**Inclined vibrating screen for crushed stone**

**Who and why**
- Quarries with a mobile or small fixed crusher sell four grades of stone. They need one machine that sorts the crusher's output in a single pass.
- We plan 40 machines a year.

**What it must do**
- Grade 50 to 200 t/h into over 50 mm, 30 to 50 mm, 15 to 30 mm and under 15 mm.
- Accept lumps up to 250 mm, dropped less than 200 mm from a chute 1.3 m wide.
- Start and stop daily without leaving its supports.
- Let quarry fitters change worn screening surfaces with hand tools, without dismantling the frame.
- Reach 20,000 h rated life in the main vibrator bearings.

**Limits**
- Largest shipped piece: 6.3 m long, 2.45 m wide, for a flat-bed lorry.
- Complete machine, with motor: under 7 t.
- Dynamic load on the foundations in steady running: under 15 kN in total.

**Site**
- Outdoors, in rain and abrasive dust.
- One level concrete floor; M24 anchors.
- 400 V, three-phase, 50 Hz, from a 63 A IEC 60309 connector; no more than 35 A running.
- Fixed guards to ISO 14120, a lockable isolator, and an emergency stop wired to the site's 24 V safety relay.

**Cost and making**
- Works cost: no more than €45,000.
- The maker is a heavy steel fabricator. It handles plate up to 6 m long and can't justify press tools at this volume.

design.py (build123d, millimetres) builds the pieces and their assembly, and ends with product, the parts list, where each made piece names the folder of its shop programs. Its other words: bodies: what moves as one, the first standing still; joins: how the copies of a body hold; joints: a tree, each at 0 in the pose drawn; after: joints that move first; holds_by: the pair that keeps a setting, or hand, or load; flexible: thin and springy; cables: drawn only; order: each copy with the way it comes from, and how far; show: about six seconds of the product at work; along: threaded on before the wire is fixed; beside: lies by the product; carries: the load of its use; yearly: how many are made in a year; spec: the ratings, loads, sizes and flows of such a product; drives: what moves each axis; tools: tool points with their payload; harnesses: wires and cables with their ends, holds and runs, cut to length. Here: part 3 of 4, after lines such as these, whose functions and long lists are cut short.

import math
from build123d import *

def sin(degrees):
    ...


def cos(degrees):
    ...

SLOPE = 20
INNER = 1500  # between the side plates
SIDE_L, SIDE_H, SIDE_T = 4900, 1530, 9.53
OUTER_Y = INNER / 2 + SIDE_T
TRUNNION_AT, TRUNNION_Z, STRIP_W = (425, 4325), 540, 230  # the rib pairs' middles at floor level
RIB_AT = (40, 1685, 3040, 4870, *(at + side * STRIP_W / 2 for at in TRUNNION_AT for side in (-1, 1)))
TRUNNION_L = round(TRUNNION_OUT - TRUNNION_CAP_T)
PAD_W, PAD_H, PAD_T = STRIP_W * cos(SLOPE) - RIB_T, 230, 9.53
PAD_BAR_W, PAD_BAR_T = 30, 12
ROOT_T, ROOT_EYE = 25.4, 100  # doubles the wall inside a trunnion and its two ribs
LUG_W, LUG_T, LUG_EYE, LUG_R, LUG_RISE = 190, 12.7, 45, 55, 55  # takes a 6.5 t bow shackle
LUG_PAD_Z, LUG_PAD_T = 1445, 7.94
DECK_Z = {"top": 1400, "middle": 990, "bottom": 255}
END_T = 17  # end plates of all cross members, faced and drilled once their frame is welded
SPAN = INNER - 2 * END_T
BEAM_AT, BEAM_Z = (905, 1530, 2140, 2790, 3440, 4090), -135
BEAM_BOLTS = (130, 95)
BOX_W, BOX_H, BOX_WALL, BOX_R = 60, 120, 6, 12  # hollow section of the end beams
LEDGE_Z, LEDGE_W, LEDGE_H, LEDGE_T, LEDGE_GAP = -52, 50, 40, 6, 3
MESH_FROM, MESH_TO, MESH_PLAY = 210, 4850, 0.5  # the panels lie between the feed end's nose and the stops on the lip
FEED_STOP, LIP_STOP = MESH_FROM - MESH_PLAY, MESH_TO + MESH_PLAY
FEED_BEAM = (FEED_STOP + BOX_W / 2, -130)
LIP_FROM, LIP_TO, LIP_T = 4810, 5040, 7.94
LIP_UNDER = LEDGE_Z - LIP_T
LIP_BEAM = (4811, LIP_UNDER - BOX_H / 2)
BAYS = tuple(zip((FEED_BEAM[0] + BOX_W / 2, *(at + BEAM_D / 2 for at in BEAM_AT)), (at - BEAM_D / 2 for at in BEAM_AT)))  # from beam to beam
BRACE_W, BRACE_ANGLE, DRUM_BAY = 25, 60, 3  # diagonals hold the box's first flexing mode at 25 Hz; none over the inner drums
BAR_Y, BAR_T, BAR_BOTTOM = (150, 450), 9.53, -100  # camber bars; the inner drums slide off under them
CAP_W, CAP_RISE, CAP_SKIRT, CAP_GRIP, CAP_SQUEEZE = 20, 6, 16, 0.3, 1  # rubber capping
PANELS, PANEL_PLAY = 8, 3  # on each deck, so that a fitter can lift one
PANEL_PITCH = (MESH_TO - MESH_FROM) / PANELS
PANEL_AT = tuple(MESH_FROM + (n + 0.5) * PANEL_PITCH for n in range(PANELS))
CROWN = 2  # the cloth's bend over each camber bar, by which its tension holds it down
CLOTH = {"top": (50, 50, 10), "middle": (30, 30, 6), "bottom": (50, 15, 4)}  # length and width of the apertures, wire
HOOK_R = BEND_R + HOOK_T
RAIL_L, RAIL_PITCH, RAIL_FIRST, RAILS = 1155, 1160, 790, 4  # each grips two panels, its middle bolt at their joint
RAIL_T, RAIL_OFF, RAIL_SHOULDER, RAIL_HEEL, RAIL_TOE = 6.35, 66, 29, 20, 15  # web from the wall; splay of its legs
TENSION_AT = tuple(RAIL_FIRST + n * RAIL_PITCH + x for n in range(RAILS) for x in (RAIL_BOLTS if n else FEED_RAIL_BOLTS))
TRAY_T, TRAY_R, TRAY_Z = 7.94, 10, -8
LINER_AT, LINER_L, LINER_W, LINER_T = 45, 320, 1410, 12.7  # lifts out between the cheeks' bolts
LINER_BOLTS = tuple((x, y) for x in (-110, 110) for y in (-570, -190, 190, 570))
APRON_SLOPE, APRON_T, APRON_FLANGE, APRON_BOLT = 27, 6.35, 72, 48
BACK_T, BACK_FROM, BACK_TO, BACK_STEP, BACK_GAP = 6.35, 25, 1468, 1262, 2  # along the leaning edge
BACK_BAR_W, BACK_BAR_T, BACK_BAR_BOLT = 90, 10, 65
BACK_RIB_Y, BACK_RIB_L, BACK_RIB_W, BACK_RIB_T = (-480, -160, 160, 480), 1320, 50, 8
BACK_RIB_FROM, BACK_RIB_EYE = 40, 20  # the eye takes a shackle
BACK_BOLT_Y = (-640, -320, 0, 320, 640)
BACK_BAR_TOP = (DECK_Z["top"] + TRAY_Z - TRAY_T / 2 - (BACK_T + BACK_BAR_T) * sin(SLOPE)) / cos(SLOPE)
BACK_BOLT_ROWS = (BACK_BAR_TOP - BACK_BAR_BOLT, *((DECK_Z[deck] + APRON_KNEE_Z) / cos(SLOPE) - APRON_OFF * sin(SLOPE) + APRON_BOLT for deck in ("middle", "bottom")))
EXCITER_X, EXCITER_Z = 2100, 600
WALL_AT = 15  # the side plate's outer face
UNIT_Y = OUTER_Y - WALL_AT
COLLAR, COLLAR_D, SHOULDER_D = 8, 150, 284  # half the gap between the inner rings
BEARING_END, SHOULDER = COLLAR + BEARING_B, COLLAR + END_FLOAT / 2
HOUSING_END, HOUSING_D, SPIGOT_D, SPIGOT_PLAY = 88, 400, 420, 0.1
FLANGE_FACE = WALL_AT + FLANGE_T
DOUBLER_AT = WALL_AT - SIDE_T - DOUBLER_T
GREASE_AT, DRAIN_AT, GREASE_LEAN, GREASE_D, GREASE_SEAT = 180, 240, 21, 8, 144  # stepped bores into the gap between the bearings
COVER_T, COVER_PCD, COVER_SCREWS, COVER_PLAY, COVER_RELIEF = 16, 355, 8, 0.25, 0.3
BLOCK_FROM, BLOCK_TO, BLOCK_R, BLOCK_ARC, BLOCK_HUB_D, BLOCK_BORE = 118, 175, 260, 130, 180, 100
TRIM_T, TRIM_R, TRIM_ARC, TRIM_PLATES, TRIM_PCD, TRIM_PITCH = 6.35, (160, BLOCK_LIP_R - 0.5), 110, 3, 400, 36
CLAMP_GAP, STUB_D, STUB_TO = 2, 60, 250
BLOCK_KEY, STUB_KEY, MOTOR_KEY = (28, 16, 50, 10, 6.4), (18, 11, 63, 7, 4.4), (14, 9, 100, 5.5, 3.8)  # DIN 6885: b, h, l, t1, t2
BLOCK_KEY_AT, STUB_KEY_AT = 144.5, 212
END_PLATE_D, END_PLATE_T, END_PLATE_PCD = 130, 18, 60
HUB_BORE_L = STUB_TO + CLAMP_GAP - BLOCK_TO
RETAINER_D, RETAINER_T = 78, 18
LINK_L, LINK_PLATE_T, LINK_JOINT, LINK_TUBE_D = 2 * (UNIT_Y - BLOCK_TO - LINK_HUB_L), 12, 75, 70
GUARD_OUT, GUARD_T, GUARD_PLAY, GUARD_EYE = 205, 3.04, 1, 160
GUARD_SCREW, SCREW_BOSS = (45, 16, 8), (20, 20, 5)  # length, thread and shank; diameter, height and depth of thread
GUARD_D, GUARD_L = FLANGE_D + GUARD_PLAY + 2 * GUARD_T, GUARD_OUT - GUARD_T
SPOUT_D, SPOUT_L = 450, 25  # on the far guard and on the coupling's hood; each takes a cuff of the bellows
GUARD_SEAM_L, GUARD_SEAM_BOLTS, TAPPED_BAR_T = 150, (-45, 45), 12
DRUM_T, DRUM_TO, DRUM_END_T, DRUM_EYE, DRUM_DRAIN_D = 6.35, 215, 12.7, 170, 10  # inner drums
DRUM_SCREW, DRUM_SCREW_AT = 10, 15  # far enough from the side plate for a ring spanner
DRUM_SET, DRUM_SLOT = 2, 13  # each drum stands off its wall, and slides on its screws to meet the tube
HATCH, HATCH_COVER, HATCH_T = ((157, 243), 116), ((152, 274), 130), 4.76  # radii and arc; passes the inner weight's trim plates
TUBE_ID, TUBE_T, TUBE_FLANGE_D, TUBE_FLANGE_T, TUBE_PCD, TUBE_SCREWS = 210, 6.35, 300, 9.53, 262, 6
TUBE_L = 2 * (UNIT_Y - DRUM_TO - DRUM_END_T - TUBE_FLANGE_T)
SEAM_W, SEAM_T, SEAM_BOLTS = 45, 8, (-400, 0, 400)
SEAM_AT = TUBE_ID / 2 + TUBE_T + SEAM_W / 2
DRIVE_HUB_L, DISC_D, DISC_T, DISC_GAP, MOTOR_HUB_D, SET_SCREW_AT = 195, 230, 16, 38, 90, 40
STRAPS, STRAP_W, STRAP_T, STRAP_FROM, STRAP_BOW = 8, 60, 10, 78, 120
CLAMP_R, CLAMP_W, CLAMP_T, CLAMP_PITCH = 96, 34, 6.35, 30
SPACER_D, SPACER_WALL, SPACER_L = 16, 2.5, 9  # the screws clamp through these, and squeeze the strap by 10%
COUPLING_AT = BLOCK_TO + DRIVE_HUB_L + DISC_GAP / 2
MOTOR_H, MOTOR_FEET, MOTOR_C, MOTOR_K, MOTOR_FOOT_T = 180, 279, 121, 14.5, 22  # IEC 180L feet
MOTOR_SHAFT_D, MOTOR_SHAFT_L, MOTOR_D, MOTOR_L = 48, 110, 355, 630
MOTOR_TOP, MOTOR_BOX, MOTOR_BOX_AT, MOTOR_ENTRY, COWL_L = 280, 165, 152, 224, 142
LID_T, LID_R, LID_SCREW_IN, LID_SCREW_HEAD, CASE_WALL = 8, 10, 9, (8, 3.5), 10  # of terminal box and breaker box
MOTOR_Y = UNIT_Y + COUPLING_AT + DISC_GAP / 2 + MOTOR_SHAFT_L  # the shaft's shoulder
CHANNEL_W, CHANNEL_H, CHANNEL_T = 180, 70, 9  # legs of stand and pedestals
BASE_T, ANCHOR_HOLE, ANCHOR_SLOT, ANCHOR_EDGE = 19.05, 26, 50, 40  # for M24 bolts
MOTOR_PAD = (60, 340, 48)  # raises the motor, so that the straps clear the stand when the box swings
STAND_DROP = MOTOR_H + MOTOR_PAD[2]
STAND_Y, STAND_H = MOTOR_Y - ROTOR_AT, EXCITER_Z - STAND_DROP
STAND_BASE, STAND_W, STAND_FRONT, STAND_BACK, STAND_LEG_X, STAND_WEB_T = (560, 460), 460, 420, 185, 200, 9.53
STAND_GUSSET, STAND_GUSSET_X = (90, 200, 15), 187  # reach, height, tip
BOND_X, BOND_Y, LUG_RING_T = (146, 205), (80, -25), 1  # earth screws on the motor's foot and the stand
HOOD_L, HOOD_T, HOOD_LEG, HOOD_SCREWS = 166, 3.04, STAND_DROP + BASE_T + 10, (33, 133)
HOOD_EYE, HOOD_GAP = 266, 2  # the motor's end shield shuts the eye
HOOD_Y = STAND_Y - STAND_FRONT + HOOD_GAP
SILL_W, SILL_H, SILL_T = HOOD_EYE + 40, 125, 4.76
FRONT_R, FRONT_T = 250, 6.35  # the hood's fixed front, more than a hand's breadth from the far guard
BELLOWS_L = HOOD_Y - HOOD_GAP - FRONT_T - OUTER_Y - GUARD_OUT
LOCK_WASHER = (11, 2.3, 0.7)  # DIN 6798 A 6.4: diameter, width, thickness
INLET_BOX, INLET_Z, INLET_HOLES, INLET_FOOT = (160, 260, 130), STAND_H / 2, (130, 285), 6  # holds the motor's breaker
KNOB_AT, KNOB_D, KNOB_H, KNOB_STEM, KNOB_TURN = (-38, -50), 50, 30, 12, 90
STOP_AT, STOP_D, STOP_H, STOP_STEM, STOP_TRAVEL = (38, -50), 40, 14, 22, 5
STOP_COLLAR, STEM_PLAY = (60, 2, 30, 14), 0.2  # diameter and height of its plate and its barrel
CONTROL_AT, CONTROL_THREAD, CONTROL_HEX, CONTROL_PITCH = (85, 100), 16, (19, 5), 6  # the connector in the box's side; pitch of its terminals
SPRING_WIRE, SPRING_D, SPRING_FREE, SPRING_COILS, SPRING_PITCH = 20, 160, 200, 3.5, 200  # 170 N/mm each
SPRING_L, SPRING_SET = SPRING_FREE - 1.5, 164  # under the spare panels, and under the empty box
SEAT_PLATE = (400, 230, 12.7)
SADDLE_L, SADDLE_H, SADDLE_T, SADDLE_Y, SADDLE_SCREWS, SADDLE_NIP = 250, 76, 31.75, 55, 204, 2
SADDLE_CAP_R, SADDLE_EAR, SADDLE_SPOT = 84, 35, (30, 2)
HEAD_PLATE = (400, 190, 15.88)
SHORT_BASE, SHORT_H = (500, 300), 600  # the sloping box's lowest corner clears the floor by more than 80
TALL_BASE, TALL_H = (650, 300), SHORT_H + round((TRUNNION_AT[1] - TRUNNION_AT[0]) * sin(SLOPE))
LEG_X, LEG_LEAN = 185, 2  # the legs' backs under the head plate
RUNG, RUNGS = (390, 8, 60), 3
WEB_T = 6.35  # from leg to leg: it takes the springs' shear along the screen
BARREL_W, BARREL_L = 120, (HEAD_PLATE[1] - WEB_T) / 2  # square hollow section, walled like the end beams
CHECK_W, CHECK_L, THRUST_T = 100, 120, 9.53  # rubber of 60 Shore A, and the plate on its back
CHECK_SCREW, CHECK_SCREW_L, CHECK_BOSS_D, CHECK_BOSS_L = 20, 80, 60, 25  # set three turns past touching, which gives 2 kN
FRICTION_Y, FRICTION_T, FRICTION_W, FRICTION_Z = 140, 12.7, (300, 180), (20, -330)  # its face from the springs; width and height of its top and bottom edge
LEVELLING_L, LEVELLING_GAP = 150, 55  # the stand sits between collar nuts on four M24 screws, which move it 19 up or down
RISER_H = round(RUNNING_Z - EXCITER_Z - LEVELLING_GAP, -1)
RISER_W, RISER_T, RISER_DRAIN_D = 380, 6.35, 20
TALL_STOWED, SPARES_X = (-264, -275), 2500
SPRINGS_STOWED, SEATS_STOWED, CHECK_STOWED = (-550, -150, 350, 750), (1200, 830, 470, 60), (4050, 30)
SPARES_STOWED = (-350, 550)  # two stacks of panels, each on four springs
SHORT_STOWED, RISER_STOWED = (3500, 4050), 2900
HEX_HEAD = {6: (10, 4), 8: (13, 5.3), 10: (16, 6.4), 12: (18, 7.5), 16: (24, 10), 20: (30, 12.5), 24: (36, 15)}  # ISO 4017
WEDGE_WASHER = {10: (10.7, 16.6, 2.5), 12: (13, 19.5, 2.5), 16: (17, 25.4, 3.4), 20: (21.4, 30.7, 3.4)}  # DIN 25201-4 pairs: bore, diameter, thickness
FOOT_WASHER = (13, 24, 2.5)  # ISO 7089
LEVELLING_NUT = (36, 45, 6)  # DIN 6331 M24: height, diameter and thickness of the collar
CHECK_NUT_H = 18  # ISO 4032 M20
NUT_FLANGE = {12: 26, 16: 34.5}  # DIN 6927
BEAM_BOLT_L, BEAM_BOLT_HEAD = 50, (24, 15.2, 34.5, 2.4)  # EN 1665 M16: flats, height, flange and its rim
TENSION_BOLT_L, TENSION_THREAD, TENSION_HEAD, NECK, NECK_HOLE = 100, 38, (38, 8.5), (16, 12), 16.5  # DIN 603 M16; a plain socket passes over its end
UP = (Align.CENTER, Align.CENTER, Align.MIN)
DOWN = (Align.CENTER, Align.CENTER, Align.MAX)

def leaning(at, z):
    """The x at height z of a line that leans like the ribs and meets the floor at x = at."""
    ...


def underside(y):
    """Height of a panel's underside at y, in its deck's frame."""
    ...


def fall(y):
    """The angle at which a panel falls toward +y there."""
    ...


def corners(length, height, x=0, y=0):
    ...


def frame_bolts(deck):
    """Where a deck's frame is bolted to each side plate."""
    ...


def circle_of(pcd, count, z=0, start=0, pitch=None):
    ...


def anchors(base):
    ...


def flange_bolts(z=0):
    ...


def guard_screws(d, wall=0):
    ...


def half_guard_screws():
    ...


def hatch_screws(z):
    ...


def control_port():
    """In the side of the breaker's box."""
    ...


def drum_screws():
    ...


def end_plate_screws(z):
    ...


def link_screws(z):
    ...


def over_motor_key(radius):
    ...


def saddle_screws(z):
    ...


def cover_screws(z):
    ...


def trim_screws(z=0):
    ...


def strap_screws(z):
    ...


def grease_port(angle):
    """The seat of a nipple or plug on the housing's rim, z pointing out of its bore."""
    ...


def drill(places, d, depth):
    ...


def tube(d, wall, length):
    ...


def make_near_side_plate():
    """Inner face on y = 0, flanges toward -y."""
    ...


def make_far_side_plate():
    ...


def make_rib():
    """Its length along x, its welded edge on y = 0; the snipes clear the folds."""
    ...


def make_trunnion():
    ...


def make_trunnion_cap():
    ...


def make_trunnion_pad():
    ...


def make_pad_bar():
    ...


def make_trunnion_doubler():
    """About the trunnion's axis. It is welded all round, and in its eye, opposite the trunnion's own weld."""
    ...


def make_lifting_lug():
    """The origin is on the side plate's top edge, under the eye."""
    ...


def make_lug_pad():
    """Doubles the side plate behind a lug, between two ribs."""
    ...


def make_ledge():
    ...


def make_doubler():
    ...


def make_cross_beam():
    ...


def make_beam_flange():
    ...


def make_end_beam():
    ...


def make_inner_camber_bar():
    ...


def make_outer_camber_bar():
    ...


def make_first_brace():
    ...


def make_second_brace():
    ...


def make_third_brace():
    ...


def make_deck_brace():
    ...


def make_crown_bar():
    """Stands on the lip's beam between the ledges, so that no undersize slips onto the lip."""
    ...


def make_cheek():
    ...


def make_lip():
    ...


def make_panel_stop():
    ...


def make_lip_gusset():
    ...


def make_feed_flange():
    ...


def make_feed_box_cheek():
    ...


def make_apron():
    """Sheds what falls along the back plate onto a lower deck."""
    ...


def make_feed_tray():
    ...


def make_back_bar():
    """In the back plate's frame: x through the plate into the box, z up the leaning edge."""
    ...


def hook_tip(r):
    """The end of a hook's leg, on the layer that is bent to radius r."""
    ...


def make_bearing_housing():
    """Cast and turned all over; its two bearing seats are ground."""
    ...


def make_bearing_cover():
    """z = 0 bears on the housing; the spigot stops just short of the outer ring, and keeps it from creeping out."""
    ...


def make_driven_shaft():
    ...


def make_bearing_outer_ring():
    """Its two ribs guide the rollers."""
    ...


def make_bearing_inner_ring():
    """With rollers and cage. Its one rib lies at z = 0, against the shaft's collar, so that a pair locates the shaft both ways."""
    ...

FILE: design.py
def make_key(key):
    with BuildPart() as part:
        with BuildSketch():
            SlotOverall(key[2], key[0])
        extrude(amount=key[1])
        chamfer(part.edges().filter_by(Plane.XY), 0.5)
    return part.part


def make_grease_nipple():
    with BuildPart() as part:
        with BuildSketch(Plane.XZ):
            Polygon((0, -5.5), (4.4, -5.5), (5, -4.9), (5, 0), (3, 3), (2.45, 4.4), (2.45, 5.8), (3.25, 6.8), (3.25, 7.9), (1.6, 10.5), (0, 10.5), align=None)
        revolve(axis=Axis.Z)
        with BuildSketch():
            RegularPolygon(5.5, 6, major_radius=False, rotation=30)
        extrude(amount=3)
        drill([(0, 0, 3)], 2.5, 8.5)
        drill([(0, 0, 10.5)], 2, 0.5)
        with Locations((0, 0, 9.6)):  # the ball that closes it
            Sphere(0.9)
    return part.part


def make_drain_plug():
    with BuildPart() as part:
        Cylinder(5, 8, align=DOWN)
        Cylinder(7, 3, align=UP)
        with BuildSketch(Plane.XY.offset(3)):
            RegularPolygon(2.5, 6, major_radius=False)
        extrude(amount=-5, mode=Mode.SUBTRACT)
    return part.part


def make_screw(d, length):
    flats, height = HEX_HEAD[d]
    with BuildPart() as part:
        Cylinder(flats / 2 / cos(30), height, align=UP)
        chamfer(part.edges().group_by(Axis.Z)[-1], 0.06 * flats)
        with BuildSketch():
            RegularPolygon(flats / 2, 6, major_radius=False)
        extrude(amount=height, mode=Mode.INTERSECT)
        Cylinder(d / 2, length, align=DOWN)
        chamfer(part.edges().group_by(Axis.Z)[0], 0.6)
    return part.part


def make_guard_screw():
    """Its shank is thinner than its thread, so that its boss keeps it."""
    length, threaded, shank = GUARD_SCREW
    with BuildPart() as part:
        add(make_screw(10, length))
        with BuildSketch():
            Circle(6)
            Circle(shank / 2, mode=Mode.SUBTRACT)
        extrude(amount=threaded - length, mode=Mode.SUBTRACT)
    return part.part


def make_nut(d):
    flats = HEX_HEAD[d][0]
    with BuildPart() as part:
        with BuildSketch():
            RegularPolygon(flats / 2, 6, major_radius=False)
        extrude(amount=d)
        Cylinder(NUT_FLANGE[d] / 2, 0.2 * d, align=UP)
        drill([(0, 0, d)], d, d)
    return part.part


def make_check_nut():
    flats = HEX_HEAD[CHECK_SCREW][0]
    with BuildPart() as part:
        Cylinder(flats / 2 / cos(30), CHECK_NUT_H, align=UP)
        chamfer(part.edges().filter_by(GeomType.CIRCLE), 0.06 * flats)
        with BuildSketch():
            RegularPolygon(flats / 2, 6, major_radius=False)
        extrude(amount=CHECK_NUT_H, mode=Mode.INTERSECT)
        drill([(0, 0, CHECK_NUT_H)], CHECK_SCREW, CHECK_NUT_H)
    return part.part


def make_levelling_nut():
    height, collar_d, collar_t = LEVELLING_NUT
    with BuildPart() as part:
        with BuildSketch():
            RegularPolygon(HEX_HEAD[24][0] / 2, 6, major_radius=False)
        extrude(amount=height)
        Cylinder(collar_d / 2, collar_t, align=UP)
        drill([(0, 0, height)], 24, height)
    return part.part


def make_washer(bore, d, thickness):
    return tube(d, (d - bore) / 2, thickness)


def make_lock_washer():
    d, width, thickness = LOCK_WASHER
    with BuildPart() as part:
        with BuildSketch():
            Circle(d / 2)
            Circle(d / 2 - width, mode=Mode.SUBTRACT)
            with PolarLocations(d / 2, 12):
                Rectangle(width, thickness, mode=Mode.SUBTRACT)
        extrude(amount=thickness)
    return part.part


def dome(d, height):
    """Half the section of a round head."""
    with BuildSketch(Plane.XZ) as head:
        with BuildLine():
            Polyline((0, height), (0, 0), (d / 2, 0))
            TangentArc((0, height), (d / 2, 0), tangent=(1, 0))
        make_face()
    return head.sketch


def make_frame_bolt():
    flats, height, flange, rim = BEAM_BOLT_HEAD
    with BuildPart() as part:
        with BuildSketch(Plane.XZ):
            Polygon((0, -BEAM_BOLT_L), (16 / 2, -BEAM_BOLT_L), (16 / 2, 0), (flange / 2, 0), (flange / 2, rim), (0, 4 * rim), align=None)
        revolve(axis=Axis.Z)
        with BuildSketch():
            RegularPolygon(flats / 2, 6, major_radius=False)
        extrude(amount=height)
    return part.part


def make_tension_bolt():
    with BuildPart() as part:
        revolve(dome(*TENSION_HEAD), axis=Axis.Z)
        Box(NECK[0], NECK[0], NECK[1], align=DOWN)
        Cylinder(14.7 / 2, TENSION_BOLT_L - TENSION_THREAD, align=DOWN)
        with Locations((0, 0, -TENSION_BOLT_L)):
            Cylinder(16 / 2, TENSION_THREAD, align=UP)
    return part.part


def make_liner_screw():
    with BuildPart() as part:
        with BuildSketch(Plane.XZ):
            Polygon((0, 0), (0, -40), (5, -40), (6, -39), (6, -7.45), (13.45, 0), align=None)
        revolve(axis=Axis.Z)
        with BuildSketch():
            RegularPolygon(4, 6, major_radius=False)
        extrude(amount=-5, mode=Mode.SUBTRACT)
    return part.part


def make_set_screw():
    with BuildPart() as part:
        Cylinder(5, 16, align=DOWN)
        chamfer(part.edges().group_by(Axis.Z)[0], 0.6)
        with BuildSketch():
            RegularPolygon(2.5, 6, major_radius=False)
        extrude(amount=-6, mode=Mode.SUBTRACT)
    return part.part


# ---------------------------------------------------------------- places, joins and order of assembly
NEAR, FAR = -1, 1
SIDES = {NEAR: "near", FAR: "far"}
FLIP = Rot(0, 180, 0)
X, Y, Z = Vector(1, 0, 0), Vector(0, 1, 0), Vector(0, 0, 1)
OUT_AT_LIPS = X * 5200  # the way out of the box, between two decks
places, joins, rotor, beside = {}, [], [], []


def put(piece, *where):
    """Places copies of a piece and gives their names."""
    before = len(places.setdefault(piece, []))
    places[piece] += where
    return [f"{piece}-{before + n + 1}" for n in range(len(where))]


def turning(piece, *where):
    """Places copies that turn with the exciter."""
    copies = put(piece, *where)
    rotor.extend(copies)
    return copies


def join(these, those, how="weld"):
    """Joins each of these to each of those; welds are MAG."""
    joins.extend([a, b, how] for a in these for b in those)


def step(copies, *moves):
    """A step of the order; the moves lead from the copies' place outward."""
    if len(moves) > 1:
        return {"put": copies, "path": [list(move) for move in moves]}
    return {"put": copies, "from": list(moves[0].normalized()), "travel": moves[0].length} if moves else {"put": copies}


def group(name, steps, *moves):
    return [{"group": name, "steps": steps}, step(["@" + name], *moves)]


def locked(screw, d, seats, *moves, by=put):
    """The steps for screws in tapped holes that shake: each lies on a pair of wedge-lock washers."""
    return [step(by(f"Wedge washer M{d}", *seats), *moves), step(by(screw, *[seat * Pos(0, 0, WEDGE_WASHER[d][2]) for seat in seats]), *moves)]


def facing(side, x, y, z):
    """A frame on the near or far side whose z points outward and whose y points up."""
    return Location(Plane(origin=(x, side * y, z), x_dir=(-side, 0, 0), z_dir=(0, side, 0)))


def deck_frame(deck):
    return Pos(leaning(0, DECK_Z[deck]), 0, DECK_Z[deck])


def along_wall(deck, side, x, z=0):
    """A frame on a side plate's inner face whose y points into the box."""
    return deck_frame(deck) * Pos(x, side * INNER / 2, z) * Rot(0, 0, 90 + side * 90)


def side_wall(side):
    out = Y * side
    plate = put(f"{SIDES[side].capitalize()} side plate", Pos(0, side * INNER / 2))
    ribs = put("Rib", *[Pos(leaning(at, SIDE_H / 2), side * OUTER_Y, SIDE_H / 2) * Rot(0, 90 - SLOPE, 0) * Rot(90 - side * 90, 0, 0) for at in RIB_AT])
    ledges = put("Ledge", *[along_wall(deck, side, (MESH_FROM + LIP_FROM) / 2, LEDGE_Z - LEDGE_T) for deck in DECK_Z])
    lugs = put("Lifting lug", *[facing(side, leaning(at, SIDE_H + LUG_RISE), (INNER - LUG_T) / 2, SIDE_H) for at in TRUNNION_AT])
    lug_pads = put("Lug pad", *[Pos(leaning(at, LUG_PAD_Z), side * (OUTER_Y + LUG_PAD_T / 2), LUG_PAD_Z) * Rot(90, 0, 0) for at in TRUNNION_AT])
    doubler = put("Doubler", facing(side, EXCITER_X, UNIT_Y + DOUBLER_AT, EXCITER_Z))
    roots = put("Trunnion doubler", *[Pos(leaning(at, TRUNNION_Z), side * (INNER - ROOT_T) / 2, TRUNNION_Z) * Rot(90, 0, 0) for at in TRUNNION_AT])
    join(ribs + ledges + lugs + lug_pads + doubler + roots, plate)
    first, last = [step(plate), step(ledges + lugs + doubler + roots, -out * 100), step(lug_pads, out * 100)], [step(ribs, out * 400)]
    for at, pair in zip(TRUNNION_AT, (ribs[-4:-2], ribs[-2:])):
        root = facing(side, leaning(at, TRUNNION_Z), OUTER_Y, TRUNNION_Z) * Rot(0, 0, -side * SLOPE)
        trunnion = put("Trunnion", root)
        bars = put("Pad bar", *[root * Pos(0, way * (PAD_H - PAD_BAR_T) / 2) for way in (-1, 1)])
        pad = put("Trunnion pad", root * Pos(0, 0, PAD_BAR_W))
        cap = put("Trunnion cap", root * Pos(0, 0, TRUNNION_L))
        join(trunnion + bars, plate)
        join(pad, trunnion + bars + pair)
        join(cap, trunnion)
        first += [step(trunnion, out * 100)]
        last += [step(bars, out * 400), step(pad, out * 400), step(cap, out * 50)]
    return first + last


def deck_weldment(deck):
    """Cross beams, braces, camber bars, lip and feed end, welded in a fixture and stress-relieved; then its end plates are faced and drilled."""
    at = deck_frame(deck)
    bars = [name for piece, y in zip(("Inner camber bar", "Outer camber bar"), BAR_Y) for name in put(piece, at * Pos(0, -y), at * Pos(0, y))]
    beams = put("Cross beam", *[at * Pos(x, SPAN / 2, BEAM_Z) * Rot(90, 0, 0) for x in BEAM_AT])
    feed_beam, lip_beam = (put("End beam", at * Pos(x, 0, z)) for x, z in (FEED_BEAM, LIP_BEAM))
    crown_bar, lip = put("Crown bar", at * Pos(LIP_FROM, 0)), put("Lip", at * Pos(LIP_FROM, 0, LIP_UNDER))
    gussets = put("Lip gusset", *[at * Pos(LIP_BEAM[0] + BOX_W / 2, side * y, LIP_UNDER) for y in BAR_Y for side in SIDES])
    stops = put("Panel stop", *[at * Pos(LIP_STOP, side * (INNER / 2 - LEDGE_W), LEDGE_Z) for side in SIDES])
    chute = put("Feed tray" if deck == "top" else "Apron", at)
    join(bars, beams + feed_beam + lip_beam)
    join(crown_bar + lip + gussets, lip_beam)
    join(gussets + stops, lip)
    braces = []
    for bay, (piece, ends) in enumerate(zip(("First brace", "Second brace", "Third brace", *3 * ["Deck brace"]), BAYS)):
        if (deck, bay) != ("middle", DRUM_BAY):
            braces += put(piece, at * Pos(sum(ends) / 2, 0, BEAM_Z) * Rot(180 * bay, 0, 0) * Rot(0, 0, BRACE_ANGLE))
            join(braces[-1:], (feed_beam + beams)[bay:bay + 2])
    steps = [step(beams + feed_beam + lip_beam), step(braces, Z * 150), step(bars, Z * 150), step(crown_bar, Z * 100), step(lip, Z * 100), step(stops, Z * 100), step(gussets, X * 250)]
    feed_plates = []
    for side, name in SIDES.items():
        end = at * Pos(0, side * (SPAN + END_T) / 2)
        flanges = put("Beam flange", *[end * Pos(x, 0, BEAM_Z) * Rot(0, 0, 90 + side * 90) for x in BEAM_AT])
        cheek = put(f"{name.capitalize()} cheek", end)
        feed_plates += put("Feed box cheek" if deck == "top" else "Feed flange", end)
        for flange, beam in zip(flanges, beams):
            join([flange], [beam])
        join(cheek, lip_beam + lip)
        steps.append(step(flanges + cheek + feed_plates[-1:], Y * side * 50))
    join(feed_plates, feed_beam + chute)
    join(chute, feed_beam)
    steps.append(step(chute, Z * 300))
    if deck == "top":
        back_bar = put("Back bar", Rot(0, -SLOPE, 0) * Pos(BACK_T, 0, BACK_BAR_TOP))
        join(back_bar, chute + feed_plates)
        steps.append(step(back_bar, Z * -250))
    return steps, bars


def frame_bolting(side):
    """The heads are tightened from outside, to 245 N m over what the lock nuts take, while a spanner holds the nuts."""
    holes = [(x, z, deck_frame(deck) * facing(side, x, OUTER_Y, z)) for deck in DECK_Z for x, z in frame_bolts(deck)]
    nuts = {}  # by their way in
    for x, z, hole in holes:
        beam = min((FEED_BEAM[0], *BEAM_AT, LIP_BEAM[0]), key=lambda at: abs(at - x))
        if z > 0:
            way = (Z * 200,)
        elif x < FEED_BEAM[0]:
            way = (Z * (BEAM_Z - z), X * -1000)
        elif x > LIP_BEAM[0]:
            way = (X * 1000,)
        else:
            way = (X * math.copysign(15, x - beam), Z * BEAM_BOLTS[1], Y * side * -160, Z * BEAM_BOLTS[1], OUT_AT_LIPS)
        nuts.setdefault(way, []).extend(put("Lock nut M16", hole * Pos(0, 0, -SIDE_T - END_T) * FLIP))
    return [step(put("Frame bolt", *[hole for *_, hole in holes]), Y * side * 80), *[step(copies, Y * side * -80, *way) for way, copies in nuts.items()]]


def exciter_unit(side):
    """Housing, shaft, two opposed NJ bearings, covers and labyrinths: built clean on the bench and fitted as one."""
    at, out = facing(side, EXCITER_X, UNIT_Y, EXCITER_Z), Y * side
    shaft = turning("Drive shaft" if side == FAR else "Driven shaft", at)
    housing = put("Bearing housing", at)
    bearings, closing, keys = [], [], []
    for end, way in ((at, out), (at * FLIP, -out)):
        outer, inner = put("Bearing outer ring", end * Pos(0, 0, SHOULDER)), turning("Bearing inner ring", end * Pos(0, 0, COLLAR))
        join(outer, housing, "press")
        join(inner, shaft, "press")
        bearings.append(step(outer + inner, way * 300))
        closing += [step(put("Bearing cover", end * Pos(0, 0, HOUSING_END)), way * 220),
                    *locked("Screw M12x40", 12, [end * place for place in cover_screws(HOUSING_END + COVER_T)], way * 60),
                    step(turning("Labyrinth ring", end * Pos(0, 0, BEARING_END)), way * 220)]
        keys += turning("Block key", end * Location(Plane.ZX) * Pos(BLOCK_KEY_AT, 0, BLOCK_BORE / 2 - BLOCK_KEY[3]))
        if side == FAR or way != out:
            keys += turning("Hub key", end * Location(Plane.ZX) * Pos(STUB_KEY_AT, 0, STUB_D / 2 - STUB_KEY[3]))
    bench = [step(shaft), bearings[0], step(housing, -out * 400), bearings[1], *closing, step(keys, Z * 40)]
    return group(f"{SIDES[side]} exciter", bench, out * 400) + locked("Housing bolt", 20, [at * place for place in flange_bolts(FLANGE_FACE)], out * 130)


def weight(name, end):
    """An eccentric block with its trim plates; all four hang the same way and carry equal sets."""
    way = Plane(end).z_dir
    plates = turning("Trim plate", *[end * Pos(0, 0, BLOCK_TO + n * TRIM_T) for n in range(TRIM_PLATES)])
    screws = locked("Screw M16x50", 16, [end * place for place in trim_screws(BLOCK_TO + TRIM_PLATES * TRIM_T)], way * 60, by=turning)
    return group(name, [step(turning("Eccentric block", end * Pos(0, 0, BLOCK_FROM))), *[step([plate], way * 40) for plate in plates], *screws], way * 200)


def hub_on_stub(piece, end):
    way, floor = Plane(end).z_dir, BLOCK_TO + HUB_BORE_L
    return [step(turning(piece, end * Pos(0, 0, BLOCK_TO)), way * 120),
            step(turning("Hub retainer", end * Pos(0, 0, floor)), way * 120),
            *locked("Screw M16x50", 16, [end * Pos(0, 0, floor + RETAINER_T)], way * 150, by=turning)]


def exciter_inside(side):
    """Inner weight, cardan hub and the drum that keeps the stone off them."""
    end, way, name = facing(side, EXCITER_X, UNIT_Y, EXCITER_Z) * FLIP, Y * -side, SIDES[side]
    wall = end * Pos(0, 0, SIDE_T - WALL_AT + DRUM_SET)
    drum, lid = put("Inner drum", wall), put("Inner drum end", end * Pos(0, 0, DRUM_TO))
    join(drum, lid)
    steps = [*weight(f"{name} inner weight", end), *hub_on_stub("Link hub", end), *group(f"{name} inner drum", [step(drum), step(lid, way * 50)], way * 320)]
    for place in drum_screws():
        steps += locked("Screw M10x25", DRUM_SCREW, [wall * place], Plane(wall * place).z_dir * 28, way * 320)
    return steps


def fitted_wall(side, *moves):
    """A side wall takes its exciter unit while both its faces can still be reached."""
    return group(f"{SIDES[side]} side wall", side_wall(side) + exciter_unit(side) + exciter_inside(side), *moves)


def cardan_end(side):
    """The cardan shaft keeps both units in step. It goes on the near hub first; for service its spline slides shut."""
    steps = [step(turning("Cardan shaft", facing(NEAR, EXCITER_X, 0, EXCITER_Z)), Y * 1300)] if side == NEAR else []
    end = facing(side, EXCITER_X, LINK_L / 2 - LINK_PLATE_T, EXCITER_Z) * FLIP
    for place in link_screws(0):
        steps += locked("Screw M12x30", 12, [end * place], Y * side * -40, Plane(end * place).x_dir * 100, by=turning)
    return steps


def seam_bolting(holes):
    way = Plane(holes[0]).z_dir
    return [step(put("Screw M12x35", *holes), way * 60), step(put("Lock nut M12", *[hole * Pos(0, 0, -2 * SEAM_T) * FLIP for hole in holes]), way * -40)]


def shaft_tube():
    """The split tube round the cardan shaft, and the hatches under its ends."""
    middle, steps = facing(NEAR, EXCITER_X, 0, EXCITER_Z), []
    for name, half in (("feed-side tube half", middle * Rot(0, 0, 180)), ("lip-side tube half", middle)):
        shell = put("Tube shell", half * Pos(0, 0, -TUBE_L / 2))
        bars = put("Tube seam bar", half * Pos(0, SEAM_AT), half * Pos(0, -SEAM_AT))
        flanges = put("Tube flange", *[half * Pos(0, 0, -side * (TUBE_L + TUBE_FLANGE_T) / 2) for side in SIDES])
        join(bars + flanges, shell)
        join(bars, flanges)
        up, away = Plane(half).y_dir * 60, Plane(half).x_dir * 3200
        steps += group(name, [step(shell), step(bars[:1], up), step(bars[1:], -up), step(flanges[:1], Y * -50), step(flanges[1:], Y * 50)], away)
        for end in (half, half * Rot(180, 0, 0)):
            seats = [end * place for place in circle_of(TUBE_PCD, TUBE_SCREWS, -TUBE_L / 2) if place.position.X > 0]
            steps += locked("Screw M12x25", 12, seats, Plane(end).z_dir * 40, away)
    holes = [middle * Pos(SEAM_T, way * SEAM_AT, z) * Rot(0, 90, 0) for way in (-1, 1) for z in SEAM_BOLTS]
    steps += seam_bolting(holes)
    for side in SIDES:
        face = facing(side, EXCITER_X, UNIT_Y, EXCITER_Z) * FLIP * Pos(0, 0, DRUM_TO + DRUM_END_T)
        steps += [step(put("Hatch cover", face), Z * -100, OUT_AT_LIPS),
                  *locked("Screw M10x20", 10, [face * place for place in hatch_screws(HATCH_T)], Y * side * -30, Z * -60, OUT_AT_LIPS)]
    return steps


def screw_bosses(seats, those):
    """The steps for the bosses that keep a guard's screws; each is welded to those."""
    bosses = put("Screw boss", *seats)
    join(bosses, those)
    return [step([boss], Plane(seat).z_dir * 50) for boss, seat in zip(bosses, seats)]


def captive_screws(seats):
    """The steps for the screws in the bosses on these seats."""
    steps = []
    for seat in seats:
        steps += locked("Guard screw", 10, [seat * Pos(0, 0, SCREW_BOSS[1])], Plane(seat).z_dir * 50)
    return steps


def guard_fittings(side, screws):
    """A guard's screws, and the nipple and plug that are reached through its rim."""
    end = facing(side, EXCITER_X, UNIT_Y, EXCITER_Z)
    steps = captive_screws([end * Pos(0, 0, WALL_AT) * place for place in screws])
    for piece, angle in (("Grease nipple", GREASE_AT), ("Drain plug", DRAIN_AT)):
        port = end * grease_port(angle)
        steps.append(step(put(piece, port), Plane(port).z_dir * 40))
    return steps

def exciter_outside():
    """The outer weights; the near shaft ends in a plate, under a guard in one piece."""
    end, wall = (facing(NEAR, EXCITER_X, y, EXCITER_Z) for y in (UNIT_Y, OUTER_Y))
    weights = [each for side, name in SIDES.items() for each in weight(f"{name} outer weight", facing(side, EXCITER_X, UNIT_Y, EXCITER_Z))]
    drum, face, window = put("Guard drum", wall), put("Guard face", wall * Pos(0, 0, GUARD_L)), put("Guard window", wall * Pos(0, 0, GUARD_L))
    join(drum, face)
    join(window, face, "glue")
    return [*weights, step(turning("Shaft end plate", end * Pos(0, 0, BLOCK_TO)), Y * -50),
            *locked("Screw M12x40", 12, [end * place for place in end_plate_screws(BLOCK_TO + END_PLATE_T)], Y * -60, by=turning),
            *group("near guard", [step(drum), step(face, Y * -50), step(window, Y * 250), *screw_bosses([wall * place for place in guard_screws(GUARD_D)], drum)], Y * -300),
            *guard_fittings(NEAR, guard_screws(GUARD_D))]


def split_guard():
    """Over the far weight and the drive hub. Each half is eased off the wall, past the frame bolts' heads, and slides out sideways."""
    wall, steps, holes = facing(FAR, EXCITER_X, OUTER_Y, EXCITER_Z), [], []
    seams = [Pos(0, way * (GUARD_D + SEAM_W) / 2, GUARD_L - GUARD_SEAM_L / 2) for way in (1, -1)]
    for name, half, bar, bar_t in (("lip-side guard half", wall, "Tapped seam bar", TAPPED_BAR_T), ("feed-side guard half", wall * Rot(0, 0, 180), "Guard seam bar", SEAM_T)):
        shell, face = put("Split guard shell", half), put("Split guard face", half * Pos(0, 0, GUARD_L))
        spout = put("Guard spout", half * Pos(0, 0, GUARD_OUT))
        bars = put(bar, *[half * seam * Pos(-bar_t, 0) for seam in seams])
        join(bars + face, shell)
        join(spout, face)
        away = -Plane(half).x_dir
        bosses = screw_bosses([half * place for place in half_guard_screws()], shell)
        if bar == "Guard seam bar":  # this half keeps the seams' screws
            for its_bar, seam in zip(bars, seams):
                seats = [half * seam * Pos(-bar_t, 0, z) * Rot(0, -90, 0) for z in GUARD_SEAM_BOLTS]
                bosses += screw_bosses(seats, [its_bar])
                holes += seats
        steps += group(name, [step(shell), *[step(copies, Y * 250) for copies in (bars, face, spout)], *bosses], away * 15, Y * 17, away * 275, Y * 1200)
    return steps + captive_screws(holes) + guard_fittings(FAR, half_guard_screws() + [Rot(0, 0, 180) * place for place in half_guard_screws()])


def bellows(collar):
    """Wrapped round the far guard's spout and the hood's collar, and banded on both."""
    face = facing(FAR, EXCITER_X, OUTER_Y + GUARD_OUT, EXCITER_Z)
    sleeve, bands = put("Bellows", face), put("Band clamp", *[face * Pos(0, 0, z) for z in (SPOUT_L / 2, BELLOWS_L - SPOUT_L / 2)])
    join(sleeve, ["Guard spout-1", "Guard spout-2", *collar], "clamp")
    join(bands, sleeve, "clamp")
    return [{"put": sleeve, "in_place": "wound"}, {"put": bands, "in_place": "opened"}]


def feed_end():
    """Back plate and the feed box's wear liner."""
    edge = Rot(0, -SLOPE, 0)
    behind = Plane(edge).x_dir * -1
    plate, ribs = put("Back plate", edge), put("Back rib", *[edge * Pos(0, y, BACK_RIB_FROM) for y in BACK_RIB_Y])
    join(ribs, plate)
    floor = deck_frame("top") * Pos(LINER_AT, 0, TRAY_Z + TRAY_T / 2)
    steps = [step(put("Feed liner", floor), Z * 200),
             step(put("Liner screw", *[floor * Pos(x, y, LINER_T) for x, y in LINER_BOLTS]), Z * 60),
             step(put("Lock nut M12", *[floor * Pos(x, y, -TRAY_T) * FLIP for x, y in LINER_BOLTS]), Z * -110, X * -800),
             *group("back plate", [step(plate), step(ribs, behind * 50)], behind * 500)]
    for z, t, way in zip(BACK_BOLT_ROWS, (BACK_BAR_T, APRON_T, APRON_T), ((behind * -100, Z * -180), (behind * -30,), (behind * -30, X * 300, Z * -140))):
        holes = [edge * Pos(0, y, z) * Rot(0, -90, 0) for y in BACK_BOLT_Y]
        steps += [step(put("Screw M12x35", *holes), behind * 60), step(put("Lock nut M12", *[hole * Pos(0, 0, -BACK_T - t) * FLIP for hole in holes]), *way, OUT_AT_LIPS)]
    return steps


def screen_deck(deck, bars):
    """Capping, eight panels, and the rails that hook into them and draw them tight over the camber bars."""
    at = deck_frame(deck)
    caps = put("Bar capping", *[at * Pos(MESH_FROM, side * y, underside(y) - CAP_RISE) for y in BAR_Y for side in SIDES])
    for cap, bar in zip(caps, bars):
        join([cap], [bar], "clamp")
    panels = put(f"{deck.capitalize()} panel", *[at * Pos(x, 0) for x in PANEL_AT])
    if deck == "top":
        join(panels[-1:], caps[2:], "rests")  # on the outer bars
    steps = [step(caps, Z * 30, OUT_AT_LIPS), *[step([each], Z * 10, OUT_AT_LIPS) for each in panels]]
    for side, name in SIDES.items():
        first, *rest = [along_wall(deck, side, RAIL_FIRST + n * RAIL_PITCH) for n in range(RAILS)]
        holes = [at * facing(side, x, OUTER_Y, 0) for x in TENSION_AT]
        rails = put(f"{name.capitalize()} feed rail", first) + put("Tension rail", *rest)
        steps += [step(rails, Vector(0, -side * cos(RAIL_TOE), sin(RAIL_TOE)) * 25, OUT_AT_LIPS),
                  step(put("Tension bolt", *[hole * Pos(0, 0, -SIDE_T - RAIL_OFF - RAIL_T / 2) * FLIP for hole in holes]), Y * side * -130, OUT_AT_LIPS),
                  step(put("Tension nut", *holes), Y * side * 60)]
    return steps


def drive():
    """Motor on its own stand, joined to the far exciter by eight rubber straps that follow the box's orbit."""
    floor, shoulder = Pos(EXCITER_X, STAND_Y), facing(NEAR, EXCITER_X, -MOTOR_Y, EXCITER_Z)
    base, top, web = put("Stand base", floor), put("Stand top", floor * Pos(0, 0, STAND_H)), put("Stand web", floor * Pos(0, 0, BASE_T))
    leg = Pos(STAND_LEG_X, 0, BASE_T) * Rot(0, 0, 90)
    legs = put("Stand inlet leg", floor * leg) + put("Stand leg", floor * Rot(0, 0, 180) * leg)
    join(legs + web, base + top)
    join(web, legs)
    gussets = {side: put("Stand gusset", *[floor * Pos(way * STAND_GUSSET_X, side * CHANNEL_W / 2, STAND_H - BASE_T) * Rot(0, 0, 90 - side * 90) for way in (1, -1)]) for side in SIDES}
    for pair in gussets.values():
        for gusset, its_leg in zip(pair, legs):
            join([gusset], [its_leg, *top])
    hood = facing(FAR, EXCITER_X, HOOD_Y, EXCITER_Z)
    sill = put("Hood sill", hood * Pos(0, 0, HOOD_L - HOOD_GAP - SILL_T))
    mouth = hood * Pos(0, 0, -HOOD_GAP - FRONT_T)
    hood_front, collar = put("Hood front", mouth), put("Hood collar", mouth * Pos(0, 0, -SPOUT_L))
    pads = put("Motor pad", *[floor * place for place in circle_of(MOTOR_FEET, 2, STAND_H)])
    join(sill + hood_front + pads, top)
    join(collar, hood_front)
    motor = put("Motor", shoulder) + put("Motor cowl", shoulder * Pos(0, 0, -MOTOR_L)) + turning("Motor shaft", shoulder)
    key_top = MOTOR_SHAFT_D / 2 - MOTOR_KEY[3] + MOTOR_KEY[1]
    set_screw = turning("Set screw", shoulder * over_motor_key(key_top + 16))  # set with thread-locking compound
    feet = [floor * Pos(x, y, STAND_H) for x, y in corners(MOTOR_FEET, MOTOR_FEET)]
    welding = [step(base), step(legs, Z * 50), step(web, Z * 450), step(top, Z * 50), *[step(gussets[side], Y * side * 500) for side in SIDES],
               step(sill + pads, Z * 50), step(hood_front, Y * -50), step(collar, Y * -50)]
    steps = [*group("motor stand", welding, Y * 600),
             *hub_on_stub("Drive hub", facing(FAR, EXCITER_X, UNIT_Y, EXCITER_Z)),
             *group("motor", [step(motor), step(turning("Motor hub", shoulder), Y * -150), step(set_screw, Z * 40)], Z * 1300),
             *[step(put(piece, foot * Pos(0, 0, -BASE_T - under) * FLIP), Z * -130, Y * (foot.position.Y - STAND_Y), X * 600)
               for foot in feet for piece, under in (("Foot washer", 0), ("Screw M12x110", FOOT_WASHER[2]))],
             step(put("Lock nut M12", *[foot * Pos(0, 0, MOTOR_PAD[2] + MOTOR_FOOT_T) for foot in feet]), Z * 22)]
    for place in circle_of(0, STRAPS):
        strap = facing(FAR, EXCITER_X, UNIT_Y + COUPLING_AT, EXCITER_Z) * place
        out = Plane(strap).x_dir
        away = (out * 50, X * math.copysign(600, out.X))
        steps.append(step(turning("Coupling strap", strap), out * 60))
        for end in (strap, strap * Rot(180, 0, 0)):
            face, way = end * Pos(0, 0, DISC_GAP / 2 + DISC_T + SPACER_L), Plane(end).z_dir
            steps += [step(turning("Strap spacer", *[face * screw for screw in strap_screws(-SPACER_L)[:2]]), way * 45, *away),
                      step(turning("Strap clamp", face * Pos(CLAMP_R, 0)), way * 20, out * 50),
                      step(turning("Screw M10x30", *[face * screw for screw in strap_screws(CLAMP_T)[:2]]), way * 45, *away)]  # set with thread-locking compound
    shell, hood_end = put("Coupling hood", hood), put("Hood end", hood * Pos(0, 0, HOOD_L))
    join(hood_end, shell)
    seats = [hood * Pos(side * (STAND_W / 2 + HOOD_T), -STAND_DROP - BASE_T / 2, z) * Rot(0, side * 90, 0) for side in SIDES for z in HOOD_SCREWS]
    steps += split_guard() + bellows(collar) + group("hood", [step(shell), step(hood_end, Y * 50), *screw_bosses(seats, shell)], Z * 600) + captive_screws(seats)
    back = Location(Plane(origin=(EXCITER_X + STAND_LEG_X, STAND_Y, INLET_Z), x_dir=Y, z_dir=X))
    front = back * Pos(0, 0, INLET_BOX[2])
    lid = [*put("Inlet lid", front * Pos(0, 0, -LID_T)), *put("Breaker knob", front * Pos(KNOB_AT)), *put("Stop collar", front * Pos(STOP_AT)),
           *put("Stop button", front * Pos(*STOP_AT, STOP_COLLAR[3] + STOP_TRAVEL))]
    return [*steps, step(put("Supply inlet", back), X * 100),
            step(put("Screw M6x16", *[back * Pos(x, y, INLET_FOOT) for x, y in corners(*INLET_HOLES)]), X * 25),
            step(put("Earth lock washer", *[Pos(at + Z * LUG_RING_T) for at in BONDS]), Z * 10, X * 200),
            step(put("Earth screw", *[Pos(at + Z * (LUG_RING_T + LOCK_WASHER[2])) for at in BONDS]), Z * 20, X * 200),
            step(put("Cable gland", Pos(MOTOR_GLAND) * Rot(0, 90, 0)), X * 30), step(put("Cable gland", Pos(INLET_GLAND)), Z * 30),
            step(put("Control connector", back * control_port()), Y * -30),
            step(put("Terminal box lid", Pos(EXCITER_X, MOTOR_GLAND.Y, EXCITER_Z + MOTOR_TOP - LID_T)), Z * 50),
            step(lid, X * 50)]


def spring_guides(face):
    return put("Spring guide", *[face * place for place in circle_of(SPRING_PITCH, 2)])


def check_block(at):
    """Bonded on its thrust plate, it lies loose until the check is set. Gives its steps, the plate and the block."""
    plate, block, way = put("Thrust plate", at), put("Check block", at * Pos(0, 0, THRUST_T)), Plane(at).z_dir
    join(block, plate, "glue")
    return group(block[0].lower(), [step(plate), step(block, way * 50)], way * 300), plate, block


def barrel_floor(height):
    """On a pedestal's web, z toward the box and y up."""
    return Pos(0, -WEB_T / 2, height - HEAD_PLATE[2] - BARREL_W / 2) * Rot(90, 0, 0)


def pedestal(at, tall):
    """Gives its steps, and its base, head, web and barrel. The check's screw is backed off until the box is on its springs."""
    name, height, up = "Tall" if tall else "Short", TALL_H if tall else SHORT_H, Plane(at).z_dir * 50
    along, out, under_head = Plane(at).x_dir * 200, Plane(at).y_dir * 200, Pos(0, 0, height - HEAD_PLATE[2])
    base, head, web = put(f"{name} pedestal base", at), put("Pedestal head", at * under_head), put(f"{name} pedestal web", at * under_head)
    leg = (under_head * Pos(LEG_X, 0) * Rot(0, -LEG_LEAN, 0) if tall else Pos(LEG_X, 0, BASE_T)) * Rot(0, 0, 90)
    legs, guides = put(f"{name} pedestal leg", at * leg, at * Rot(0, 0, 180) * leg), spring_guides(at * Pos(0, 0, height))
    behind = at * barrel_floor(height) * FLIP
    barrel, boss = put("Check barrel", at * barrel_floor(height)), put("Check boss", behind * Pos(0, 0, WEB_T))
    join(legs + web, base + head)
    join(legs + barrel + boss, web)
    join(guides + barrel, head)
    steps = [step(base), step(web, up), step(legs[:1], along), step(legs[1:], -along), step(barrel, -out), step(boss, out), step(head, up), step(guides, up)]
    for side in SIDES if tall else ():
        rungs = put("Pedestal rung", *[at * Pos(0, side * (CHANNEL_W + RUNG[1]) / 2, height * (n + 1) / (RUNGS + 1)) for n in range(RUNGS)])
        join(rungs, legs)
        steps.append(step(rungs, out * side))
    screw, nut = put("Check screw", behind * Pos(0, 0, CHECK_SCREW_L)), put("Check nut", behind * Pos(0, 0, WEB_T + CHECK_BOSS_L))
    return [*steps, step(nut, out), step(screw, out)], base, head, web, barrel


def motor_riser(at):
    """Carries the motor's stand on site. Its screws are tight in its head, and each clamps the stand's base between two nuts."""
    foot, head = put("Stand base", at), put("Riser head", at * Pos(0, 0, RISER_H - BASE_T))
    walls = put("Riser wall", *[at * place * Pos(RISER_T / 2, RISER_W / 2) for place in circle_of(0, 4, BASE_T)])
    for wall, following in zip(walls, walls[1:] + walls):
        join([wall], [following, *foot, *head])
    tops = [at * Pos(x, y, RISER_H) for x, y in anchors(STAND_BASE)]
    return [step(foot), *[step([wall], Z * RISER_H) for wall in walls], step(head, Z * 50),
            step(put("Levelling screw", *[top * Pos(0, 0, -BASE_T) * FLIP for top in tops]), Z * -170),
            *[step(put("Levelling nut", *[top * Pos(0, 0, LEVELLING_GAP) * way for top in tops]), Z * 130) for way in (FLIP, Rot())]]


def spring_seat(at):
    """at is the underside of its plate. Gives its steps, and the friction plate, on which it lies when it is stowed."""
    plate, guides, up = put("Seat plate", at), spring_guides(at * FLIP), Plane(at).z_dir * 40
    webs = [at * Pos(0, side * SADDLE_Y, SEAT_PLATE[2]) for side in SIDES]
    saddles, peg, friction = put("Seat saddle", *webs), put("Seat peg", at), put("Friction plate", at * Pos(0, -FRICTION_Y))
    join(guides + saddles + peg + friction, plate)
    return [step(plate), step(peg, up), step(guides, -up), step(saddles, up), step(friction, Plane(at).y_dir * -40), step(put("Seat cap", *[web * Pos(0, 0, SADDLE_H) for web in webs]), up),
            *locked("Screw M16x60", 16, [web * place for web in webs for place in saddle_screws(SADDLE_H + SADDLE_EAR - SADDLE_SPOT[1])], up * 2)], friction  # tightened to 90 N m once on the trunnion


def lying():
    """A tall pedestal on the edges of its base and head, its check's barrel downward."""
    dip = math.degrees(math.atan2((TALL_BASE[1] - HEAD_PLATE[1]) / 2, TALL_H - BASE_T))
    return Rot(0, dip, 0) * Location(Plane.YZ) * Pos(0, TALL_BASE[1] / 2, -BASE_T)


def floor_stowage():
    """Three pedestals, each with its block in its barrel, and the motor's riser wait behind the box."""
    barrel_up = Pos(TALL_STOWED[0], STAND_Y) * lying() * Rot(0, 0, 180)
    welding, _, _, web, _ = pedestal(barrel_up, tall=True)
    check, thrust, _ = check_block(barrel_up * barrel_floor(TALL_H))
    join(thrust, web, "rests")
    steps = group("tall pedestal 2", welding, Y * 1000) + check
    for n, x in enumerate(SHORT_STOWED, 1):
        welding, *_, barrel = pedestal(Pos(x, STAND_Y), tall=False)
        check, thrust, block = check_block(Pos(x, STAND_Y, BOX_WALL - (BARREL_W - CHECK_W) / 2) * barrel_floor(SHORT_H))
        join(thrust + block, barrel, "rests")
        steps += group(f"short pedestal {n}", welding, Y * 1000) + check
    steps += group("motor riser", motor_riser(Pos(RISER_STOWED, STAND_Y)), Y * 1000)
    beside.extend(copy for each in steps for one in each.get("steps", ()) for copy in one["put"])
    return steps


def deck_stowage():
    """A tall pedestal, its check's block and the seats travel on the top deck; eight spare panels lie in two stacks on the eight springs."""
    def on_deck(x, y):
        return Pos(x, y, DECK_Z["top"] + underside(y)) * Rot(-fall(y), 0, 0) * Pos(0, 0, cloth)

    def panel_at(x):
        return [f"Top panel-{int((x - leaning(MESH_FROM, DECK_Z['top'])) / PANEL_PITCH) + 1}"]

    springs, hoist, cloth = [], Z * 500, 2 * CLOTH["top"][2]
    welding, base, head, *_ = pedestal(on_deck(*TALL_STOWED) * lying(), tall=True)
    check, thrust, _ = check_block(on_deck(*CHECK_STOWED))
    join(base, panel_at(TALL_STOWED[0]), "rests")
    join(head, panel_at(TALL_STOWED[0] + TALL_H), "rests")
    join(thrust, panel_at(CHECK_STOWED[0]), "rests")
    steps = group("tall pedestal 1", welding, hoist) + check
    for n, x in enumerate(SEATS_STOWED, 1):
        welding, friction = spring_seat(on_deck(x, sum(BAR_Y) / 2) * Pos(0, 0, FRICTION_Y + FRICTION_T) * Location(Plane.YZ))
        join(friction, panel_at(x), "rests")
        steps += group(f"spring seat {n}", welding, hoist)
    for x in SPRINGS_STOWED:
        pair = put("Spring", *[on_deck(SPARES_X + x, side * sum(BAR_Y) / 2) * Rot(0, 0, 90 - side * 90) for side in SIDES])
        join(pair, panel_at(SPARES_X + x), "rests")
        springs += pair
    lower = DECK_Z["top"] + (cloth + SPRING_L) / cos(CROWN)
    tip_y, tip_z = hook_tip(HOOK_R)
    steps.append(step(springs, hoist))
    for x, under in zip(SPARES_STOWED, (springs[:4], springs[4:])):
        for n in range(PANELS // 2):
            spare = put("Top panel", Pos(SPARES_X + x, 0, lower + n * (tip_z - underside(tip_y))))
            join(spare, under, "rests")
            steps.append(step(spare, hoist))
            under = spare
    return steps


def whole_machine():
    steps, bars = fitted_wall(NEAR), {}
    for deck in reversed(DECK_Z):
        welding, bars[deck] = deck_weldment(deck)
        steps += group(f"{deck} deck frame", welding, Y * 350)
    steps += frame_bolting(NEAR) + cardan_end(NEAR) + fitted_wall(FAR, Y * 350) + frame_bolting(FAR) + cardan_end(FAR)
    steps += shaft_tube() + exciter_outside() + feed_end()
    for deck in reversed(DECK_Z):
        steps += screen_deck(deck, bars[deck])
    return steps + drive() + deck_stowage() + floor_stowage()


MOTOR_GLAND = Vector(EXCITER_X + MOTOR_BOX / 2, MOTOR_Y + MOTOR_BOX_AT, EXCITER_Z + MOTOR_ENTRY)
INLET_GLAND = Vector(EXCITER_X + STAND_LEG_X + INLET_BOX[2] / 2, STAND_Y, INLET_Z + INLET_BOX[1] / 2)
CONTROL_ROOT = Vector(EXCITER_X + STAND_LEG_X + CONTROL_AT[1], STAND_Y - INLET_BOX[0] / 2 + CASE_WALL, INLET_Z + CONTROL_AT[0])
BONDS = [Vector(EXCITER_X + x, STAND_Y + y, STAND_H + z) for x, y, z in zip(BOND_X, BOND_Y, (MOTOR_PAD[2] + MOTOR_FOOT_T, 0))]
order = whole_machine()


def copies(piece, shape):
    return [place * shape for place in places[piece]]


if __name__ == "__main__":
    assembly = Compound(children=[
        *copies("Near side plate", make_near_side_plate()),  # Near side plate
        *copies("Far side plate", make_far_side_plate()),  # Far side plate
        *copies("Rib", make_rib()),  # Rib
        *copies("Ledge", make_ledge()),  # Ledge
        *copies("Lifting lug", make_lifting_lug()),  # Lifting lug
        *copies("Lug pad", make_lug_pad()),  # Lug pad
        *copies("Doubler", make_doubler()),  # Doubler
        *copies("Trunnion doubler", make_trunnion_doubler()),  # Trunnion doubler
        *copies("Trunnion", make_trunnion()),  # Trunnion
        *copies("Pad bar", make_pad_bar()),  # Pad bar
        *copies("Trunnion pad", make_trunnion_pad()),  # Trunnion pad
        *copies("Trunnion cap", make_trunnion_cap()),  # Trunnion cap
        *copies("Inner camber bar", make_inner_camber_bar()),  # Inner camber bar
        *copies("Outer camber bar", make_outer_camber_bar()),  # Outer camber bar
        *copies("First brace", make_first_brace()),  # First brace
        *copies("Second brace", make_second_brace()),  # Second brace
        *copies("Third brace", make_third_brace()),  # Third brace
        *copies("Deck brace", make_deck_brace()),  # Deck brace
        *copies("Cross beam", make_cross_beam()),  # Cross beam
        *copies("End beam", make_end_beam()),  # End beam
        *copies("Crown bar", make_crown_bar()),  # Crown bar
        *copies("Lip", make_lip()),  # Lip
        *copies("Panel stop", make_panel_stop()),  # Panel stop
        *copies("Lip gusset", make_lip_gusset()),  # Lip gusset
        *copies("Apron", make_apron()),  # Apron
        *copies("Beam flange", make_beam_flange()),  # Beam flange
        *copies("Near cheek", make_cheek()),  # Near cheek
        *copies("Feed flange", make_feed_flange()),  # Feed flange
        *copies("Far cheek", make_cheek()),  # Far cheek
        *copies("Feed tray", make_feed_tray()),  # Feed tray
        *copies("Feed box cheek", make_feed_box_cheek()),  # Feed box cheek
        *copies("Back bar", make_back_bar()),  # Back bar
        *copies("Frame bolt", make_frame_bolt()),  # Frame bolt
        *copies("Lock nut M16", make_nut(16)),  # Lock nut M16
        *copies("Driven shaft", make_driven_shaft()),  # Driven shaft
        *copies("Bearing housing", make_bearing_housing()),  # Bearing housing
        *copies("Bearing outer ring", make_bearing_outer_ring()),  # Bearing outer ring
        *copies("Bearing inner ring", make_bearing_inner_ring()),  # Bearing inner ring
        *copies("Bearing cover", make_bearing_cover()),  # Bearing cover
        *copies("Screw M12x35", make_screw(12, 35)),  # Screw M12x35
